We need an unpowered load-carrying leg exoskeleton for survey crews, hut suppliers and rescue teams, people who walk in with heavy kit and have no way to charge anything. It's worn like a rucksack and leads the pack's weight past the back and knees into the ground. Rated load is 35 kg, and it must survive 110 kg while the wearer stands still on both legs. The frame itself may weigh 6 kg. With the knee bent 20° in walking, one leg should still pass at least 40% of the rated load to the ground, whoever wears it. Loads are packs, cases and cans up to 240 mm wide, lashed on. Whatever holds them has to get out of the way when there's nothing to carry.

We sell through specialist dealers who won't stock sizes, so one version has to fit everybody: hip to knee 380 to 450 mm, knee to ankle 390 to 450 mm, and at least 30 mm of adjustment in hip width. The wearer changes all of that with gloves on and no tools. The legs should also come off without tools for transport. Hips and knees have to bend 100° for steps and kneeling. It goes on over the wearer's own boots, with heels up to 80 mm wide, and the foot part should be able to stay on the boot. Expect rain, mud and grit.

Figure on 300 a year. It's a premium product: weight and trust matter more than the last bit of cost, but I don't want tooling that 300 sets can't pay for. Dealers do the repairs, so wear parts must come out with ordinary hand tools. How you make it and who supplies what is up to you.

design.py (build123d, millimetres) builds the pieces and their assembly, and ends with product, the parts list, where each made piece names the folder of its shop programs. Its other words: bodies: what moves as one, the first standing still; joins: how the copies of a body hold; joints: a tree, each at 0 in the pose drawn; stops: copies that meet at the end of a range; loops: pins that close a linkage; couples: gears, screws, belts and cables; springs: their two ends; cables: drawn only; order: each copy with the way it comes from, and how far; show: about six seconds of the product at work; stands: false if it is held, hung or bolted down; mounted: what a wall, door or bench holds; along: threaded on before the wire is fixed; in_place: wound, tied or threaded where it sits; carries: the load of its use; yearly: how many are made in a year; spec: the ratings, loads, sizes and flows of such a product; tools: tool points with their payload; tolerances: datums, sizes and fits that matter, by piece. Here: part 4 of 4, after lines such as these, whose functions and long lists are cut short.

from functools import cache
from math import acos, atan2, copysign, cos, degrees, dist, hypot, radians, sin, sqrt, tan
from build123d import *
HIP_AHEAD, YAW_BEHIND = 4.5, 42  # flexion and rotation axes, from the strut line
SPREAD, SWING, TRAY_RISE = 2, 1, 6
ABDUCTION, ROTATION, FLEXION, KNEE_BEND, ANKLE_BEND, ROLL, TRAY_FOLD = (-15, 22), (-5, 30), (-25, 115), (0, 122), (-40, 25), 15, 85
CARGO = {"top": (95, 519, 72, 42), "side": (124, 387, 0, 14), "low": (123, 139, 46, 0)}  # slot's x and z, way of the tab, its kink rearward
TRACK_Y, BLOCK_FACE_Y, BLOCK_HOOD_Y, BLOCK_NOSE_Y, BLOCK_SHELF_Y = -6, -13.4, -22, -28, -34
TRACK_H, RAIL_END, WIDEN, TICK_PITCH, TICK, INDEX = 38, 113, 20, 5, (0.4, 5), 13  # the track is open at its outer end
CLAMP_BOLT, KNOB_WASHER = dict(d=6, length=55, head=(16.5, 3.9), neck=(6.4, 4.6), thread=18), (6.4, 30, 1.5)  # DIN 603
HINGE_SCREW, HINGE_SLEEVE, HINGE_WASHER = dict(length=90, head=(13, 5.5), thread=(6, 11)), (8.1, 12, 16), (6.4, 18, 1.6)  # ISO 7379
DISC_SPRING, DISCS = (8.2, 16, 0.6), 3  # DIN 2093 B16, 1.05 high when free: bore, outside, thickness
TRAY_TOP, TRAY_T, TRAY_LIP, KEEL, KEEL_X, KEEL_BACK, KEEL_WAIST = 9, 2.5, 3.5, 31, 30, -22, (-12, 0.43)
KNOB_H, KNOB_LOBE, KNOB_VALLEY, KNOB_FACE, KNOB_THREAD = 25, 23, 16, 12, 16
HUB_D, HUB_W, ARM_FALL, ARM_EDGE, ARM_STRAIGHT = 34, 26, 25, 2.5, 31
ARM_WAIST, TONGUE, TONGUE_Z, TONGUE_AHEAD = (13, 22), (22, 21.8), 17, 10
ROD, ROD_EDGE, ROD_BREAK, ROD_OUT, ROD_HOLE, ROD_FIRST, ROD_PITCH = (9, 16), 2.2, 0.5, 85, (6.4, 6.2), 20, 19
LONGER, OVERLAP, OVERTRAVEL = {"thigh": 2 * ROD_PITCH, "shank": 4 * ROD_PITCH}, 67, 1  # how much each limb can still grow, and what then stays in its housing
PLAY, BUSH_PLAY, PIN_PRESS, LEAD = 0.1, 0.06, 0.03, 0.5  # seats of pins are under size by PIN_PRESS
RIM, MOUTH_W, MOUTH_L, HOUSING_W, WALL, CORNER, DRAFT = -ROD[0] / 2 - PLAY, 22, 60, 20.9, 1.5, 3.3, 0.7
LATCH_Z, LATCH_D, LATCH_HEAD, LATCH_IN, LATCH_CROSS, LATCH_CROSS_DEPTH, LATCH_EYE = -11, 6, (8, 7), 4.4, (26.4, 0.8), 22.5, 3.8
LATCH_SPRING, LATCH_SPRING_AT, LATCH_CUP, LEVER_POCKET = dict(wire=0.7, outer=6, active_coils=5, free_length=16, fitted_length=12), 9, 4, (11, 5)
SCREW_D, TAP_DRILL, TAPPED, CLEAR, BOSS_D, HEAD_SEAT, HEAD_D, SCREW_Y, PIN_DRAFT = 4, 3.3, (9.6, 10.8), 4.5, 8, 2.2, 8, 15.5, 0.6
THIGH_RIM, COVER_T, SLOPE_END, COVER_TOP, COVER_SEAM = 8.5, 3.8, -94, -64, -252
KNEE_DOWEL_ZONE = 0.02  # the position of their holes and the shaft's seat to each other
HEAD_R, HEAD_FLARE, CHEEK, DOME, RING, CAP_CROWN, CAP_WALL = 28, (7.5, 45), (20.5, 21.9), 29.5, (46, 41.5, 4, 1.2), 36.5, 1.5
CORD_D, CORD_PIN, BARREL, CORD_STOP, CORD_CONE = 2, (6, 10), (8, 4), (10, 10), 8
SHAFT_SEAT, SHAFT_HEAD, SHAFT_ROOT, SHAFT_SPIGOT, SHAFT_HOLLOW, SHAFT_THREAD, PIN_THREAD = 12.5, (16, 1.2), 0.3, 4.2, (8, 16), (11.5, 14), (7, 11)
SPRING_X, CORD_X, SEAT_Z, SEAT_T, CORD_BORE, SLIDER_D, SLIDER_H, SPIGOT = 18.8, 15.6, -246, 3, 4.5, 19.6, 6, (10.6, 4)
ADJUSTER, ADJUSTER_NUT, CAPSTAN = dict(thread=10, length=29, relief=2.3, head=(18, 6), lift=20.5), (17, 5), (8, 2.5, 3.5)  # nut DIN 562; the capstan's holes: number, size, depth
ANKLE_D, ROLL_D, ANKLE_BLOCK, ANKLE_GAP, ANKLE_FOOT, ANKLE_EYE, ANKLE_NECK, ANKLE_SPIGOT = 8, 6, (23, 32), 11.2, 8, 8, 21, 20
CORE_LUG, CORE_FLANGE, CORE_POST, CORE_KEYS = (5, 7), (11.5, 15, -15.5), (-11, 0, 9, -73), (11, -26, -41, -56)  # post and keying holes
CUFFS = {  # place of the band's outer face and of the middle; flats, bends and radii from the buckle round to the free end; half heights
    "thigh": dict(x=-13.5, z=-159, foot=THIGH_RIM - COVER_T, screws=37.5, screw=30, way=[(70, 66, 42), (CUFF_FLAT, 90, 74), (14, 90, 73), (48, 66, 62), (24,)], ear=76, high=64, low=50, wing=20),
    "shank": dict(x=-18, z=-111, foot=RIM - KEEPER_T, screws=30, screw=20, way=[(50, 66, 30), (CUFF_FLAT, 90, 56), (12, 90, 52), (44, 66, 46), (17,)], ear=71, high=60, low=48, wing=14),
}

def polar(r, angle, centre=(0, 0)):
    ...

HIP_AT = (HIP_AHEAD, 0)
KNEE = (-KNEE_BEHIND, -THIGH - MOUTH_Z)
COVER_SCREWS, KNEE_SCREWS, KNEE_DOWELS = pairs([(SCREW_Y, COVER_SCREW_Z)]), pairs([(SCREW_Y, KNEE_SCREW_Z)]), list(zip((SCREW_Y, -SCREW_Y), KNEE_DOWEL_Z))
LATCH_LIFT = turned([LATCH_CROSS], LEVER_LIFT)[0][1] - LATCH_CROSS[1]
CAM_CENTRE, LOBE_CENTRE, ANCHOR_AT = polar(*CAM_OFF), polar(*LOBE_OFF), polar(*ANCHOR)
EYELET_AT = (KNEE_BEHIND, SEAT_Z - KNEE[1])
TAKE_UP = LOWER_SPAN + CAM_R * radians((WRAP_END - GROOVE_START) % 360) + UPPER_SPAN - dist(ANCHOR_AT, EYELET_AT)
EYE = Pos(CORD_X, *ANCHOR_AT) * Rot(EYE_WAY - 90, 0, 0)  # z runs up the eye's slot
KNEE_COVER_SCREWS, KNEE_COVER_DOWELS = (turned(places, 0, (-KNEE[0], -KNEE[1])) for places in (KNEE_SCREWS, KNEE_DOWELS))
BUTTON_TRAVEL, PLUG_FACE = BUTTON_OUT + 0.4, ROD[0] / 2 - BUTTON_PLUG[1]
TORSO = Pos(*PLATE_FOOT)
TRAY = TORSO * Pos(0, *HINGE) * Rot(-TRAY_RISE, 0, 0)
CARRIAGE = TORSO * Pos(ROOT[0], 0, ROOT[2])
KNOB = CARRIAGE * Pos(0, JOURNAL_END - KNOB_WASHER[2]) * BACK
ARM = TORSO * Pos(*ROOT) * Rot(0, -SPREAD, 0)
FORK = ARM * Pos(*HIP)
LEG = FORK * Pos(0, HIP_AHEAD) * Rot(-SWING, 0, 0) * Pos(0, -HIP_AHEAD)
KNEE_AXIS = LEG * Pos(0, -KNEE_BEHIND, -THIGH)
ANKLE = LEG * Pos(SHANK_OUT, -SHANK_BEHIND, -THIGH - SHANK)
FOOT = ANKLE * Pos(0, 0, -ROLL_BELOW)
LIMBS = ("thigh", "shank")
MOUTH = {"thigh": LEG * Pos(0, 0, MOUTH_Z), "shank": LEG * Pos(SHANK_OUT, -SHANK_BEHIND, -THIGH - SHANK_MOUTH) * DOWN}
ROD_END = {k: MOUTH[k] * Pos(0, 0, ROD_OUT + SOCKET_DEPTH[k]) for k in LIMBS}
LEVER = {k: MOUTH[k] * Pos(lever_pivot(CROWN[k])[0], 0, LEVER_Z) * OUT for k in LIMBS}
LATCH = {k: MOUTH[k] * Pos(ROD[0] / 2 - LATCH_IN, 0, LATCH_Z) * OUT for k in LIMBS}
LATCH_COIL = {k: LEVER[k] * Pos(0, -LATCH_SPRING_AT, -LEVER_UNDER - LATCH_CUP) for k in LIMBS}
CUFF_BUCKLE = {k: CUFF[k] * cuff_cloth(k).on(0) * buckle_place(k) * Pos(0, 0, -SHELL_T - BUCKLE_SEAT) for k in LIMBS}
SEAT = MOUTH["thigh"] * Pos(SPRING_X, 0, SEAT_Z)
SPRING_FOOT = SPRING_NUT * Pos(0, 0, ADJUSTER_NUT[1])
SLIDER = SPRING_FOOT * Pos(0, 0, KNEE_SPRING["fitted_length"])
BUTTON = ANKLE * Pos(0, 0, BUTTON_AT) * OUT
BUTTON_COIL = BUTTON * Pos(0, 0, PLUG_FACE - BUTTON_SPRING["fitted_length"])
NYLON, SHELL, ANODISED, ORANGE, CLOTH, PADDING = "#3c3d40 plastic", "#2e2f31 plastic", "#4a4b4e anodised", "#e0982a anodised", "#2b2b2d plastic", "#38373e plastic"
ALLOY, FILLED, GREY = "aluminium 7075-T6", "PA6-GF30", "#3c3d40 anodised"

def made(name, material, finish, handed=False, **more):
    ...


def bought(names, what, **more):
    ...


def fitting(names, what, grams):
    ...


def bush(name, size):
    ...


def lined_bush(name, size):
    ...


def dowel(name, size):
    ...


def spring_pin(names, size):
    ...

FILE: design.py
def thread(male, d, pitch, start, end):
    return [{"male": male, "d": d, "pitch": pitch, "from": [0, 0, start], "to": [0, 0, end]}]


BLACK = dict(finish="blackened steel")
PIECES = {
    **made("Back plate", FILLED, "#47484b plastic"), **made("Stay", ALLOY, GREY), **made("Shoulder bar", ALLOY, "#2a2a2c anodised"), **made("Spine trim", "ASA", "#e6c23c plastic"),
    **made("Waist block", ALLOY, ANODISED), **made("Carriage", ALLOY, ANODISED, True), **made("Tray", FILLED, SHELL),
    **made("Hip arm", ALLOY, ANODISED, True), **made("Hip fork", ALLOY, ANODISED, True), **made("Hip socket", ALLOY, ANODISED),
    **made("Thigh rod", "wear steel 450 HB", "#4a4b4e zinc flake"), **made("Shank rod", ALLOY, ANODISED),
    **made("Hip pin", "stainless steel 420", "stainless steel"), **made("Ankle pin", "stainless steel 420", "stainless steel"),
    **made("Thigh housing", ALLOY, GREY, True), **made("Shank housing", ALLOY, GREY, True), **made("Keeper", ALLOY, GREY),
    **made("Thigh cover", FILLED, NYLON), **made("Shank cover", "acetal (POM)", NYLON), **made("Latch lever", "aluminium 6061-T6", ORANGE),
    **made("Thigh latch pin", "stainless steel 420", "stainless steel"), **made("Shank latch pin", "stainless steel 420", "stainless steel"),
    **made("Latch spring", "stainless steel 304", "stainless steel"),
    **made("Knee cam", ALLOY, "#2a2a2c anodised", True), **made("Knee cover", ALLOY, ANODISED, True), **made("Knee shaft", "stainless steel 420", "stainless steel"),
    **made("Knee ring", "aluminium 6061-T6", ORANGE), **made("Knee cap", "ASA", NYLON), **made("Stop pad", "rubber NBR", "black rubber"),
    **made("Slider", "acetal (POM)", "white plastic"),
    **made("Cord adjuster", ALLOY, ANODISED, threads=thread(True, ADJUSTER["thread"], 1.5, ADJUSTER["head"][1] + ADJUSTER["relief"], ADJUSTER["head"][1] + ADJUSTER["length"])),
    **made("Ankle socket", ALLOY, ANODISED), **made("Ankle tongue", ALLOY, ANODISED, True), **made("Ankle button", "stainless steel 303", "blackened steel"),
    **made("Button spring", "stainless steel 304", "stainless steel"), **made("Ankle block", ALLOY, ANODISED, True), **made("Stirrup core", ALLOY, ANODISED),
    **made("Stirrup", "TPU", "#37383a plastic", True), **made("Instep strap", "rubber", "#37383a plastic"),
    **{k: v for limb in ("Thigh", "Shank") for k, v in {
        **made(f"{limb} bracket", FILLED, SHELL, True), **made(f"{limb} shell", "PP", SHELL, True, flexible=True),
        **made(f"{limb} band", "foam", PADDING, True), **made(f"{limb} facing", "fabric", PADDING, True), **made(f"{limb} strap", "fabric", CLOTH, True)}.items()},
    **{k: v for name in ("Top cargo tab", "Side cargo tab", "Low cargo tab", "Handle", "Lifter tab", "Belt facing", "Chest strap", "Belt tab", "Belt webbing") for k, v in made(name, "fabric", CLOTH).items()},
    **made("Yoke", "foam", PADDING), **made("Hip belt", "foam", CLOTH), **made("Side pad", "foam", "#d9822b plastic"), **made("Centre pad", "foam", "#d9822b plastic"),
    **made("Shoulder strap", "foam", CLOTH, True), **made("Shoulder facing", "fabric", CLOTH, True), **made("Shoulder webbing", "fabric", CLOTH, True), **made("Lower webbing", "fabric", CLOTH, True),
    **made("Belt stiffener", "PP", NYLON, flexible=True), **made("Yoke stiffener", "PP", NYLON, flexible=True),
    **bought("Plate screw", "thread-forming screw for plastics 4x12, button head", material="bolt steel 23MnB4", threads=thread(True, SCREW_D, -1.8, 0, -12), **BLACK),
    # Screws in metal are set with threadlocker.
    **bought("Block screw", "ISO7380 M5x30"), **bought("Knee screw", "ISO10642 M4x12", **BLACK), **bought("Tang screw", "ISO4762 M4x16", **BLACK), **bought("Hip set screw", "ISO4026 M3x10", **BLACK),
    **bought("Keeper screw, Cover screw", "ISO7380 M4x10", **BLACK), **bought("Belt screw, Yoke screw, Bar screw", "ISO7380 M4x12", **BLACK),
    **{name: entry for limb, cuff in CUFFS.items() for name, entry in bought(f"{limb.title()} cuff screw", f"ISO7380 M4x{cuff['screw']}", **BLACK).items()},
    **bought("Tray pin", "shoulder screw ISO 7379 8x90, M6", material="stainless steel 304", threads=thread(True, 6, 1, -HINGE_SCREW["length"], -HINGE_SCREW["length"] - HINGE_SCREW["thread"][1])),
    **bought("Tray sleeve", "spacer sleeve 8.1x12x16", material="stainless steel 304"), **bought("Tray spring", "disc spring washer DIN 2093 B16, 300 N fitted", material="stainless spring steel 301"),
    **bought("Tray washer", "large washer ISO 7093 M6", material="stainless steel 304"), **bought("Tray nut", "ISO7040 M6"),
    **bought("Clamp bolt", "cup head square neck bolt DIN 603 M6x55, 8.8", material="bolt steel 23MnB4", finish="zinc steel", threads=thread(True, 6, 1, CLAMP_BOLT["thread"] - CLAMP_BOLT["length"], -CLAMP_BOLT["length"])),
    **bought("Knob washer", "mudguard washer 6.4x30x1.5", material="stainless steel 304"),
    **bought("Knob", "three-lobe knob 46 with an M6 brass insert", material=FILLED, finish=SHELL, grams=20, threads=thread(False, 6, 1, 0, KNOB_THREAD)),
    **dowel("Yaw pin", "8x40"), **dowel("Arm stop pin", "6x20"), **dowel("Yaw stop pin", "4x24"), **dowel("Hip stop pin", "4x28"), **dowel("Knee dowel", "5x12"), **dowel("Roll pin", "6x24"),
    **spring_pin("Socket pin", "3x14"), **spring_pin("Rod stop pin", "3x22"), **spring_pin("Lever cross pin", "3x20"),
    **bought("Lever pivot", "hinge pin 4x40 with a knurled end", material="stainless steel 304", finish="blackened steel"),
    **bush("Root bush", "20x23x11.5"), **lined_bush("Yaw bush", "8x10x9.5"), **lined_bush("Hip bush", "12x14x9"), **bush("Ankle bush", "8x10x4"),
    **lined_bush("Knee bearing", "12x14x9"), **bought("Cord eyelet", "flanged ceramic eyelet 4.5x7x8, polished alumina", finish="white plastic", grams=0.8),
    **bought("Knee spring", "die spring ISO 10243 red 20x152, 28.2 N/mm, 152 mm free", material="spring steel", finish="#c0281e paint", grams=130),
    **bought("Adjuster nut", "square nut DIN 562 M10", material="mild steel S235", finish="zinc steel", threads=thread(False, ADJUSTER["thread"], 1.5, 0, ADJUSTER_NUT[1])),
    **bought("Pad washer", "thick washer DIN 7349 M4", material="stainless steel 304"), **bought("Button plug", "sealing disc DIN 470 11", material="stainless steel 304"),
    **bought("Strap rivet, Buckle rivet", "RIVET 4x4.8", **BLACK), **bought("Cuff rivet", "RIVET 4x4.3", **BLACK),
    **bought("Cord stop", "conical potting socket 10x10 for two 2 mm cords", material="brass C360"), **dowel("Cord pin", "6x10"),
    **bought("Cord barrel", "plain dry bush 6x8x4, bearing polymer for 80 MPa", material=FILLED, finish="#55565a plastic"),
    **fitting("Cargo buckle", "side-release buckle socket 25 mm", 6), **fitting("Chest buckle, Chest buckle plug", "side-release buckle 25 mm", 6),
    **fitting("Belt buckle, Belt buckle plug", "dual-adjust side-release buckle 38 mm", 11), **fitting("Ladder lock", "ladder lock 25 mm", 3), **fitting("Belt slide", "three-bar slide 38 mm", 4),
    **fitting("Cuff buckle, Cuff catch", "magnetic rivet-on buckle 38 mm", 10), **fitting("Instep buckle", "rivet-on cam buckle 25 mm", 8),
}


class Side:
    """Names, points and directions of one side."""

    def __init__(self, k):
        self.k, self.word, self.sign = k, ("left", "right")[k], (-1, 1)[k]

    def __call__(self, name, k=0, each=1):
        return f"{name}-{self.k * each + k + 1}" if name in PIECES else f"{self.word.title()} {name.lower()}-1"

    def all(self, name, each, first=0, count=None):
        return [self(name, k, each) for k in range(first, first + (count or each))]

    def body(self, name):
        return f"{self.word} {name}"

    def point(self, frame, *xyz):
        p = (frame * Pos(*(xyz or (0, 0, 0)))).position
        return [self.sign * p.X, p.Y, p.Z]

    def way(self, frame, *xyz):
        return [a - b for a, b in zip(self.point(frame, *xyz), self.point(frame))]

    def axis(self, frame, *xyz):
        return [self.sign * v for v in self.way(frame, *xyz)]


SIDES, RODS = [Side(0), Side(1)], ("Thigh rod", "Shank rod")


def bodies(n):
    b, rod = n.body, lambda k: [n(RODS[k]), *n.all("Socket pin", 4, 2 * k, 2), n("Rod stop pin", k, 2)]
    fixed = lambda k, limb: [*map(n, (f"{limb} {name}" for name in ("housing", "cover", "bracket", "shell", "band", "facing", "strap"))), *n.all(f"{limb} cuff screw", 4),
                             n("Cuff buckle", k, 2), n("Cuff catch", k, 2), *n.all("Cuff rivet", 4, 2 * k, 2), n("Keeper", k, 2), *n.all("Keeper screw", 8, 4 * k, 4), n("Lever pivot", k, 2), n("Latch spring", k, 2)]
    return {
        b("carriage"): [*map(n, ("Carriage", "Clamp bolt", "Knob washer"))],
        b("knob"): [n("Knob")],
        b("arm"): [n("Hip arm"), *n.all("Root bush", 2), *n.all("Yaw bush", 2), n("Arm stop pin"), n("Yaw stop pin")],
        b("fork"): [n("Hip fork"), n("Yaw pin"), n("Hip pin"), n("Hip set screw"), n("Hip stop pin")],
        b("hip rod"): [n("Hip socket"), *n.all("Hip bush", 2), *rod(0)],
        b("thigh"): [*fixed(0, "Thigh"), *n.all("Cover screw", 4), *n.all("Knee dowel", 2),
                     *map(n, ("Knee cover", "Knee shaft", "Knee screw", "Knee ring", "Knee cap", "Stop pad", "Cord adjuster", "Cord eyelet", "Adjuster nut", "Knee spring"))],
        b("slider"): [n("Slider"), n("Cord stop")],
        b("shank"): [*fixed(1, "Shank"), *n.all("Tang screw", 2), *n.all("Knee bearing", 2), n("Knee cam"), n("Cord barrel"), n("Cord pin")],
        b("ankle rod"): [*rod(1), n("Ankle socket")],
        b("ankle tongue"): [*map(n, ("Ankle tongue", "Button spring", "Button plug")), *n.all("Ankle bush", 2)],
        b("ankle button"): [n("Ankle button")],
        b("ankle block"): [n("Ankle block"), n("Ankle pin"), n("Roll pin")],
        b("foot"): [*map(n, ("Stirrup core", "Stirrup", "Instep strap", "Instep buckle", "Strap rivet", "Buckle rivet"))],
        **{b(f"{limb} lever"): [n("Latch lever", k, 2), n("Lever cross pin", k, 2)] for k, limb in enumerate(LIMBS)},
        **{b(f"{limb} latch pin"): [n(f"{limb.title()} latch pin")] for limb in LIMBS},
    }


def joins(n):
    pressed = []
    for host, pins in (("Hip arm", [*n.all("Root bush", 2), *n.all("Yaw bush", 2), n("Arm stop pin"), n("Yaw stop pin")]), ("Hip fork", map(n, ("Yaw pin", "Hip pin", "Hip stop pin"))),
                       ("Hip socket", [*n.all("Hip bush", 2), *n.all("Socket pin", 4, 0, 2)]), ("Ankle socket", n.all("Socket pin", 4, 2, 2)), ("Ankle tongue", [*n.all("Ankle bush", 2), n("Button plug")]),
                       ("Thigh housing", [n("Knee shaft"), *n.all("Knee dowel", 2)]), ("Knee cam", [*n.all("Knee bearing", 2), n("Cord pin")]), ("Ankle block", map(n, ("Ankle pin", "Roll pin")))):
        pressed += [(pin, n(host)) for pin in pins]
    sewn = [(n("Shoulder facing"), "Yoke-1"), (n("Shoulder webbing"), n("Shoulder facing")), (n("Chest strap"), n("Shoulder facing")), (n("Lifter tab"), n("Shoulder webbing")),
            (n("Shoulder webbing"), n("Ladder lock", 0, 2)), (n("Lifter tab"), n("Ladder lock", 1, 2)), (n("Lower webbing"), "Belt stiffener-1"), (n("Belt tab"), "Belt facing-1"),
            (n("Belt webbing"), "Belt facing-1"), (n("Belt webbing"), n("Belt slide"))]
    # The chest strap adjusts at its buckle's plug; the belt at both halves, down to a girth of 750 with the buckle in the middle.
    sewn += [(n("Chest strap"), "Chest buckle-1")] * n.k
    threaded = [(n("Chest strap"), "Chest buckle plug-1")] * (1 - n.k) + [(n("Belt webbing"), ("Belt buckle plug-1", "Belt buckle-1")[n.k])]
    # The shoulder webbing's loop is captive on the shoulder bar's rim; the bar tacks that close it go through to the facing.
    # A tab is a loop through its slot and its buckle, sewn to itself
    for k, tab in enumerate(CARGO):
        sewn += [(n(f"{tab.title()} cargo tab"), "Back plate-1"), (n(f"{tab.title()} cargo tab"), n("Cargo buckle", k, 3))]
    for k, limb in enumerate(("Thigh", "Shank")):
        pressed += [(pin, n(RODS[k])) for pin in (*n.all("Socket pin", 4, 2 * k, 2), n("Rod stop pin", k, 2))]
        pressed += [(n("Lever cross pin", k, 2), n("Latch lever", k, 2)), (n("Lever pivot", k, 2), n(f"{limb} housing"))]
        sewn += [(n(f"{limb} facing"), n(f"{limb} shell")), (n(f"{limb} facing"), n(f"{limb} band")), (n(f"{limb} strap"), n("Cuff catch", k, 2))]
    # The stays are bonded with an elastic polyurethane glue, as the nylon plate moves on them with heat and damp.
    glued = [(n("Stay"), "Back plate-1"), (n("Knee ring"), n("Thigh housing")), (n("Knee cap"), n("Knee ring")), (n("Stop pad"), n("Thigh housing")), (n("Cord eyelet"), n("Cord adjuster")),
             (n("Shoulder facing"), n("Shoulder strap"))]
    kinds = {"press": pressed, "sew": sewn, "tie": threaded, "glue": glued, "overmould": [(n("Stirrup"), n("Stirrup core"))]}
    return [[*pair, how] for how, each in kinds.items() for pair in each]


# Latched, the thigh is 354 to 468 long and the shank 383 to 459.
TRAVEL = {"thigh": [-LONGER["thigh"] - OVERTRAVEL, ROD_OUT], "shank": [-LONGER["shank"] - OVERTRAVEL, OVERTRAVEL]}
# Half a turn of its knob frees a carriage: the struts stand 414 to 454 apart. Turned right off, it lets the leg come away.
LOOSEN, KNOB_TURNS = 180, 15


def hinges(n):
    shift = lambda span, pose: [v - pose for v in span]
    arm, fork, block = n("Arm stop pin"), n("Hip fork"), n("Ankle block")
    return [
        ("abduction", "carriage", "arm", ARM * Pos(0, -HUB_W / 2), (0, -1, 0), shift(ABDUCTION, SPREAD), [arm, n("Carriage")], [arm, n("Carriage")]),
        ("rotation", "arm", "fork", FORK * Pos(0, -YAW_BEHIND, TONGUE_Z), (0, 0, -1), ROTATION, [n("Yaw stop pin"), fork], [n("Yaw stop pin"), fork]),
        ("hip", "fork", "hip rod", FORK * Pos(0, *HIP_AT), (1, 0, 0), shift(FLEXION, -SWING), [n("Hip socket"), fork], [n("Hip socket"), n("Hip stop pin")]),
        ("knee", "thigh", "shank", KNEE_AXIS * Pos(CORD_X, 0, 0), (-1, 0, 0), KNEE_BEND, [n("Knee cam"), n("Stop pad")], [n("Knee cam"), n("Thigh housing")]),
        ("ankle", "ankle tongue", "ankle block", ANKLE, (1, 0, 0), ANKLE_BEND, [n("Ankle tongue"), block], [n("Ankle tongue"), block]),
        ("ankle roll", "ankle block", "foot", FOOT, (0, 1, 0), (-ROLL, ROLL), [n("Stirrup core"), block], [n("Stirrup core"), block]),
    ]


def joints(n):
    b, free = n.body, {}
    # The hinges are free, and the wearer's limbs move and hold them
    for name, on, moves, at, axis, span, *_ in hinges(n):
        free[name] = dict(name=b(name), type="hinge", on=b(on), moves=b(moves), at=n.point(at), axis=n.axis(at, *axis), range=list(span), holds_by="posed" if name in ("abduction", "ankle roll") else "load")
    length = lambda k, limb, on, moves, s: dict(name=b(f"{limb} length"), type="slide", on=b(on), moves=b(moves), at=n.point(MOUTH[limb], 0, 0, -MOUTH_L / 2), axis=n.way(MOUTH[limb], 0, 0, s), range=TRAVEL[limb],
                                                after={b(f"{limb} latch"): LATCH_LIFT}, holds_by=[n(f"{limb.title()} latch pin"), n(RODS[k])])
    latch = lambda k, limb: [dict(name=b(f"{limb} latch"), type="slide", on=b(limb), moves=b(f"{limb} latch pin"), at=n.point(LATCH[limb]), axis=n.way(LATCH[limb], 0, 0, 1), range=[0, LATCH_LIFT],
                                  holds_by=[n("Latch spring", k, 2), n("Latch lever", k, 2)]),
                          dict(name=b(f"{limb} lever"), type="hinge", on=b(limb), moves=b(f"{limb} lever"), at=n.point(LEVER[limb]), axis=n.axis(LEVER[limb], 1, 0, 0))]
    slider = dict(name=b("knee spring"), type="slide", on=b("thigh"), moves=b("slider"), at=n.point(SLIDER), axis=n.way(SLIDER, 0, 0, -1))
    knob = dict(name=b("knob"), type="screw", on=b("carriage"), moves=b("knob"), at=n.point(KNOB), axis=n.way(KNOB, 0, 0, 1), pitch=1, range=[0, 360 * KNOB_TURNS], comes_out=True)
    width = dict(name=b("hip width"), type="slide", on="frame", moves=b("carriage"), at=n.point(CARRIAGE, 0, TRACK_Y, 0), axis=n.way(CARRIAGE, 1, 0, 0), range=[0, WIDEN],
                 after={b("knob"): LOOSEN}, holds_by=[n("Carriage"), "Waist block-1"])
    release = dict(name=b("ankle release"), type="slide", on=b("ankle rod"), moves=b("ankle tongue"), at=n.point(BUTTON), axis=n.way(ANKLE, 0, 0, -1), range=[0, ANKLE_SPIGOT + 1],
                   after={b("ankle button"): BUTTON_TRAVEL}, holds_by=[n("Ankle button"), n("Ankle socket")], comes_out=True, lifted=True)
    button = dict(name=b("ankle button"), type="slide", on=b("ankle tongue"), moves=b("ankle button"), at=n.point(BUTTON), axis=n.way(BUTTON, 0, 0, 1), range=[0, BUTTON_TRAVEL],
                  holds_by=[n("Button spring"), n("Ankle button")])
    return [width, knob, free["abduction"], free["rotation"], free["hip"], length(0, "thigh", "hip rod", "thigh", 1), *latch(0, "thigh"), free["knee"], slider,
            *latch(1, "shank"), length(1, "shank", "shank", "ankle rod", -1), release, button, free["ankle"], free["ankle roll"]]


def stops(n):
    ends = [(name, at, pair) for name, *_, span, low, high in hinges(n) for at, pair in zip(span, (low, high))]
    ends += [("hip width", at, [n("Clamp bolt"), "Waist block-1"]) for at in (0, WIDEN)] + [("knob", 0, [n("Knob"), n("Knob washer")])]
    ends += [("ankle release", 0, [n("Ankle tongue"), n("Ankle socket")]), ("ankle button", 0, [n("Ankle button"), n("Ankle tongue")]), ("ankle button", BUTTON_TRAVEL, [n("Ankle button"), n("Button plug")])]
    for k, (limb, shortest) in enumerate(zip(LIMBS, ("Hip socket", "Shank rod"))):
        housing = n(f"{limb} housing")
        ends += [(f"{limb} length", at, [piece, housing]) for at, piece in zip(TRAVEL[limb], (n("Rod stop pin", k, 2), n(shortest)))]
        ends += [(f"{limb} latch", at, [n("Latch lever", k, 2), housing]) for at in (0, LATCH_LIFT)]
    return [dict(joint=n.body(name), at=at, between=pair) for name, at, pair in ends]


def springs(n):
    latch = [{"copy": n("Latch spring", k, 2), "from": [n.body(limb), n.point(LATCH_COIL[limb])], "to": [n.body(f"{limb} lever"), n.point(LATCH_COIL[limb], 0, 0, LATCH_SPRING["fitted_length"])]} for k, limb in enumerate(LIMBS)]
    button = {"copy": n("Button spring"), "from": [n.body("ankle tongue"), n.point(BUTTON, 0, 0, PLUG_FACE)], "to": [n.body("ankle button"), n.point(BUTTON_COIL)]}
    return [*latch, button, {"copy": n("Knee spring"), "from": [n.body("thigh"), n.point(SPRING_FOOT)], "to": [n.body("slider"), n.point(SLIDER)]}]


def cord(n, fall):
    """2 mm aramid cord in a braided cover, 3 kN, doubled. Its bight is seized round the barrel, which turns on the crank's pin, so the eye never flexes.
    Both falls are threaded through eyelet, spring and slider and potted in the stop on the bench, and the pack is changed as one."""
    down, beside, way = n.way(LEG, 0, 0, -1), fall * CORD_D / 2, degrees(atan2(EYELET_AT[1] - ANCHOR_AT[1], EYELET_AT[0] - ANCHOR_AT[0]))
    straight = [[n.body(body), n.point(frame, beside, 0, z), down] for body, frame, z in
                (("slider", SLIDER, SLIDER_H + CORD_STOP[1]), ("slider", SLIDER, -SPIGOT[1]), ("thigh", SPRING_FOOT, 0), ("thigh", SEAT, 3))]
    eye = [n.body("shank"), n.point(KNEE_AXIS, CORD_X + beside, *polar(BARREL[0] / 2, way, ANCHOR_AT)), n.way(KNEE_AXIS, 0, *polar(-1, way))]
    return dict(d=CORD_D, finish="#d8c060 plastic", through=[*straight, eye])


def knee_positions(n):
    """The knee cover goes on the shaft and both dowels at once, so each piece holds the three holes close to each other."""
    at = lambda x, y, z: [n.sign * x, y, z]
    close = lambda point, **size: dict(at=point, position=KNEE_DOWEL_ZONE, **size)
    face = lambda y, z: at(THIGH_RIM, y, z + BOSS_D)
    seats, holes = [at(THIGH_RIM + 2, *place) for place in KNEE_DOWELS], [at(THIGH_RIM - 2, *place) for place in KNEE_COVER_DOWELS]
    return {f"{n.word.title()} thigh housing": dict(datums=[face(*KNEE_DOWELS[0]), *seats], features=[*map(close, seats), close(at(DOME - 1, *KNEE), d=SHAFT_SEAT - PIN_PRESS)]),
            f"{n.word.title()} knee cover": dict(datums=[face(*KNEE_COVER_DOWELS[0]), at(THIGH_RIM - 2, 0, 0), holes[0]], features=[*map(close, holes)])}

def leg_steps(n):
    def put(names, frame=None, way=None, travel=40):
        step = {"put": [names] if isinstance(names, str) else list(names)}
        return {**step, "from": n.way(frame, *way), "travel": travel} if frame else step

    group = lambda name, *steps: {"group": n.body(name), "steps": list(steps)}
    whole, threaded = lambda name: "@" + n.body(name), lambda name: {"put": [name], "in_place": "threaded"}
    inside, outside, behind, below, above = (-1, 0, 0), (1, 0, 0), (0, -1, 0), (0, 0, -1), (0, 0, 1)
    rod = lambda k, frame: [put(n(RODS[k]), frame, below, 25), put(n.all("Socket pin", 4, 2 * k, 2), frame, inside, 16), put(n("Rod stop pin", k, 2), frame, behind, 25)]
    groups = [
        group("cam", put(n("Knee cam")), put(n("Knee bearing", 0, 2), LEG, outside, 12), put(n("Knee bearing", 1, 2), LEG, inside, 12),
              put(n("Cord barrel"), KNEE_AXIS * EYE, above, 35), put(n("Cord pin"), LEG, inside, 15)),
        # The nut is run down for fitting, so that the spring is free; the preload is set last, through the cover's slot.
        group("spring pack", put(n("Cord adjuster")), put(n("Cord eyelet"), LEG, below, 10), put(n("Adjuster nut"), LEG, above, 15), put(n("Knee spring"), LEG, above, 10), put(n("Slider"), LEG, above, 10), put(n("Cord stop"), LEG, above, 10)),
        group("hip rod", put(n("Hip socket")), put(n("Hip bush", 0, 2), LEG, outside, 10), put(n("Hip bush", 1, 2), LEG, inside, 10), *rod(0, ROD_END["thigh"])),
        group("ankle rod", put(n("Ankle socket")), *rod(1, ROD_END["shank"])),
        group("arm", put(n("Hip arm")), put(n("Root bush", 0, 2), ARM, behind, 15), put(n("Root bush", 1, 2), ARM, (0, 1, 0), 15), put(n("Arm stop pin"), ARM, (0, 1, 0), 20),
              put(n("Yaw bush", 0, 2), ARM, above, 12), put(n("Yaw bush", 1, 2), ARM, below, 12)),
        # The stirrup comes from the mould with its core in it
        group("foot", put(n("Stirrup core")), {"put": [n("Stirrup")], "in_place": "poured"}, put(n("Instep buckle"), LEG, inside, 10), put(n("Buckle rivet"), LEG, inside, 10), threaded(n("Instep strap")), put(n("Strap rivet"), LEG, outside, 10)),
        group("ankle", put(n("Ankle tongue")), put(n("Ankle bush", 0, 2), LEG, outside, 10), put(n("Ankle bush", 1, 2), LEG, inside, 10),
              put(n("Ankle button"), LEG, outside, 15), put(n("Button spring"), LEG, outside, 15), put(n("Button plug"), LEG, outside, 10),
              put(n("Ankle block"), LEG, below, 30), put(n("Ankle pin"), LEG, inside, 24), put(whole("foot"), LEG, below, 60), put(n("Roll pin"), LEG, behind, 32)),
    ]
    latches, cuffs = [], []
    for k, limb in enumerate(LIMBS):
        name = limb.title()
        entry = [v * n.sign for v in n.way(LEVER[limb], 1, 0, 0)]
        groups.append(group(f"{limb} latch", put(n("Latch lever", k, 2)), put(n(f"{name} latch pin"), LEG, inside, 12), {"put": [n("Lever cross pin", k, 2)], "from": entry, "travel": 25}))
        groups.append(group(f"{limb} shell", put(n(f"{name} shell")), threaded(n(f"{name} facing")), put([n("Cuff buckle", k, 2), n("Cuff catch", k, 2)], CUFF_BUCKLE[limb], below, 15),
                            put(n.all("Cuff rivet", 4, 2 * k, 2), CUFF_BUCKLE[limb], below, 12)))
        latches += [put(n("Latch spring", k, 2), LEG, outside, 20), put(whole(f"{limb} latch"), LEG, outside, 40), put(n("Lever pivot", k, 2), LEG, behind, 45),
                    put(whole(("hip rod", "ankle rod")[k]), LEG, inside, 25), put(n("Keeper", k, 2), LEG, inside, 10), put(n.all("Keeper screw", 8, 4 * k, 4), LEG, inside, 15)]
        cuffs += [put(n(f"{name} bracket"), LEG, inside, 20), put(whole(f"{limb} shell"), LEG, inside, 30), put(n.all(f"{name} cuff screw", 4), LEG, inside, 35),
                  threaded(n(f"{name} band")), threaded(n(f"{name} strap"))]
    leg = group("leg", put(n("Thigh housing")), put(n("Knee shaft"), LEG, outside, 35), put([n("Stop pad"), *n.all("Knee dowel", 2)], LEG, inside, 30), put(whole("cam"), LEG, inside, 30),
                put(whole("spring pack"), LEG, inside, 40), put(n("Knee cover"), LEG, inside, 10), put(n("Thigh cover"), LEG, inside, 20),
                put([*n.all("Cover screw", 4), n("Knee screw")], LEG, inside, 15), put(n("Knee ring"), LEG, outside, 10), put(n("Knee cap"), LEG, outside, 10),
                put(n("Shank housing"), LEG, outside, 30), put(n.all("Tang screw", 2), LEG, inside, 30), *latches, put(n("Shank cover"), LEG, inside, 10), *cuffs,
                put(n("Hip fork"), FORK, above, 35), put([n("Hip pin"), n("Hip stop pin")], FORK, inside, 34), put(n("Hip set screw"), FORK, (0, 1, 0), 15),
                put(whole("arm"), FORK, behind, 45), put([n("Yaw pin"), n("Yaw stop pin")], FORK, below, 45))
    shod = group("shod leg", put(whole("ankle")), {**put(whole("leg"), LEG, above, 25), "aside": {n("Ankle button"): n.way(BUTTON, 0, 0, BUTTON_TRAVEL)}})
    return [*groups, leg, shod, put(whole("shod leg"), TORSO, behind, 45), put(n("Knob washer"), TORSO, behind, 20), put(n("Knob"), TORSO, behind, 17)]


def harness_steps(n):
    threaded, strung = lambda name: {"put": [name], "in_place": "threaded"}, lambda name, on: {"put": [name], "along": on}
    steps = [step for k, tab in enumerate(CARGO) for name in [n(f"{tab.title()} cargo tab")] for step in (threaded(name), strung(n("Cargo buckle", k, 3), name))]
    steps += [threaded(n(name)) for name in ("Shoulder facing", "Shoulder strap", "Shoulder webbing", "Lifter tab", "Chest strap", "Belt tab", "Belt webbing")]
    return [*steps, strung(n("Ladder lock", 0, 2), n("Shoulder webbing")), strung(n("Ladder lock", 1, 2), n("Lifter tab")), threaded(n("Lower webbing")), strung(n("Belt slide"), n("Belt webbing"))]


def numbered(name, count, first=1):
    return [f"{name}-{k}" for k in range(first, first + count)]


def front(names, travel=20):
    return {"put": names, "from": [0, 1, 0], "travel": travel}


def from_side(names, sign, travel):
    return {"put": names, "from": [sign, 0, 0], "travel": travel}


def legs(value, *names):
    return {n.body(name): value for n in SIDES for name in names}


def stride(ahead, behind, lift=0):
    return {ahead.body("hip"): 28 + lift, ahead.body("knee"): 12 + 1.35 * lift, ahead.body("ankle"): 8, behind.body("hip"): -16, behind.body("knee"): 22, behind.body("ankle"): -12}


product = {
    "name": "Passive load-carrying leg exoskeleton",
    "yearly": 300,
    "pieces": PIECES,
    "bodies": {"frame": ["Back plate-1"], "tray": ["Tray-1"], **{k: v for n in SIDES for k, v in bodies(n).items()}},
    "joins": [["Spine trim-1", "Back plate-1", "glue"], ["Handle-1", "Back plate-1", "sew"], ["Belt stiffener-1", "Belt facing-1", "sew"], ["Yoke-1", "Yoke stiffener-1", "sew"], ["Belt facing-1", "Hip belt-1", "glue"],
              *([pad_name, host, "glue"] for k, host in enumerate(("Yoke-1", "Hip belt-1")) for pad_name in (*numbered("Side pad", 2, 2 * k + 1), f"Centre pad-{k + 1}")), *(j for n in SIDES for j in joins(n))],
    "joints": [dict(name="tray", type="hinge", on="frame", moves="tray", at=SIDES[1].point(TRAY), axis=[-1, 0, 0], range=[0, TRAY_FOLD], holds_by=["Tray sleeve-1", "Tray-1"]), *(j for n in SIDES for j in joints(n))],
    "stops": [dict(joint="tray", at=0, between=["Tray-1", "Waist block-1"]), dict(joint="tray", at=TRAY_FOLD, between=["Tray-1", "Spine trim-1"]), *(s for n in SIDES for s in stops(n))],
    "loops": [dict(between=[n.body(f"{limb} latch pin"), n.body(f"{limb} lever")], type="slot", at=n.point(LEVER[limb], 0, *LATCH_CROSS), axis=n.axis(LEVER[limb], 1, 0, 0), along=n.way(LEVER[limb], 0, 1, 0)) for n in SIDES for limb in LIMBS],
    "couples": [dict(follows=n.body("knee spring"), drive=n.body("knee"), ratio=TAKE_UP / KNEE_BEND[1], between=[n("Cord stop"), n("Knee cam")], cable=True) for n in SIDES],
    "springs": [s for n in SIDES for s in springs(n)],
    "tolerances": {k: v for n in SIDES for k, v in knee_positions(n).items()},
    # No supply, motor or sensor: the two knee cords, of two falls each, are the only cables.
    "cables": [cord(n, fall) for n in SIDES for fall in (-1, 1)],
    "order": [
        {"group": "waist", "steps": [{"put": ["Waist block-1"]}, *(from_side([n("Carriage")], n.sign, 75) for n in SIDES), front(numbered("Clamp bolt", 2), 60), {"put": ["Tray-1"], "from": [0, -1, 0], "travel": 30},
                                     from_side(["Tray pin-1"], -1, 105), *(from_side([name], 1, 35) for name in ("Tray sleeve-1", *numbered("Tray spring", DISCS), "Tray washer-1", "Tray nut-1"))]},
        {"put": ["Back plate-1"]}, {"put": ["Spine trim-1"], "from": [0, -1, 0], "travel": 20}, front(numbered("Stay", 2), 30), {"put": ["@waist"], "from": [0, -1, 0], "travel": 30},
        front(numbered("Block screw", 4), 35), {"put": ["Handle-1"], "in_place": "threaded"},
        front(["Shoulder bar-1", "Yoke stiffener-1", "Belt stiffener-1"], 30), front(numbered("Bar screw", 2) + numbered("Plate screw", 2)), front(["Yoke-1"], 30), front(["Belt facing-1"], 60), front(["Hip belt-1"], 60), front(numbered("Pad washer", 8)), front(numbered("Yoke screw", 4) + numbered("Belt screw", 4)),
        front(numbered("Side pad", 4) + numbered("Centre pad", 2)),
        *(step for n in SIDES for step in harness_steps(n)), {"put": ["Chest buckle-1", "Chest buckle plug-1"], "along": "Chest strap-2"}, {"put": ["Belt buckle-1", "Belt buckle plug-1"], "along": "Belt webbing-2"},
        *(step for n in SIDES for step in leg_steps(n)),
    ],
    "show": [
        {"move": {"tray": TRAY_FOLD, **legs(LOOSEN, "knob"), **legs(LATCH_LIFT, "thigh latch", "shank latch")}, "seconds": 0.6},
        {"move": {**legs(WIDEN, "hip width"), **legs(ROD_PITCH, "thigh length"), **legs(-ROD_PITCH, "shank length")}, "seconds": 0.5},
        {"move": {"tray": 0, **legs(0, "knob", "thigh latch", "shank latch")}, "seconds": 0.6},
        {"move": stride(*SIDES), "seconds": 0.7}, {"move": stride(*SIDES[::-1]), "seconds": 0.9}, {"move": stride(*SIDES, lift=45), "seconds": 1},
        {"move": {**legs(50, "hip"), **legs(75, "knee"), **legs(22, "ankle"), **legs(12, "abduction"), **legs(18, "rotation"), **legs(10, "ankle roll")}, "seconds": 1.1},
        {"move": legs(0, "hip", "knee", "ankle", "abduction", "rotation", "ankle roll"), "seconds": 0.9},
    ],
    "tools": [{"on": "Tray-1", "at": SIDES[1].point(TRAY, 0, -110, TRAY_TOP), "payload_kg": 35}],
    "carries": [{"on": ["Tray-1"], "newtons": 343}],
    "stands": False,
    "mounted": ["Hip belt-1", "Yoke-1"],  # worn: the wearer's back holds these, and the stirrups stand on the ground
    # Rated 35 kg, and 110 kg at rest, when the ground returns half of that into each straight strut.
    "spec": {"grams": 6000, "loads": [{"on": "Tray-1", "newtons": 1080, "way": [0, 0, -1], "at": SIDES[1].point(TRAY, 0, -110, TRAY_TOP)},
                                      *({"on": n("Stirrup core"), "newtons": 540, "way": [0, 0, 1], "at": n.point(FOOT, 0, 0, CORE_POST[3])} for n in SIDES)]},
}
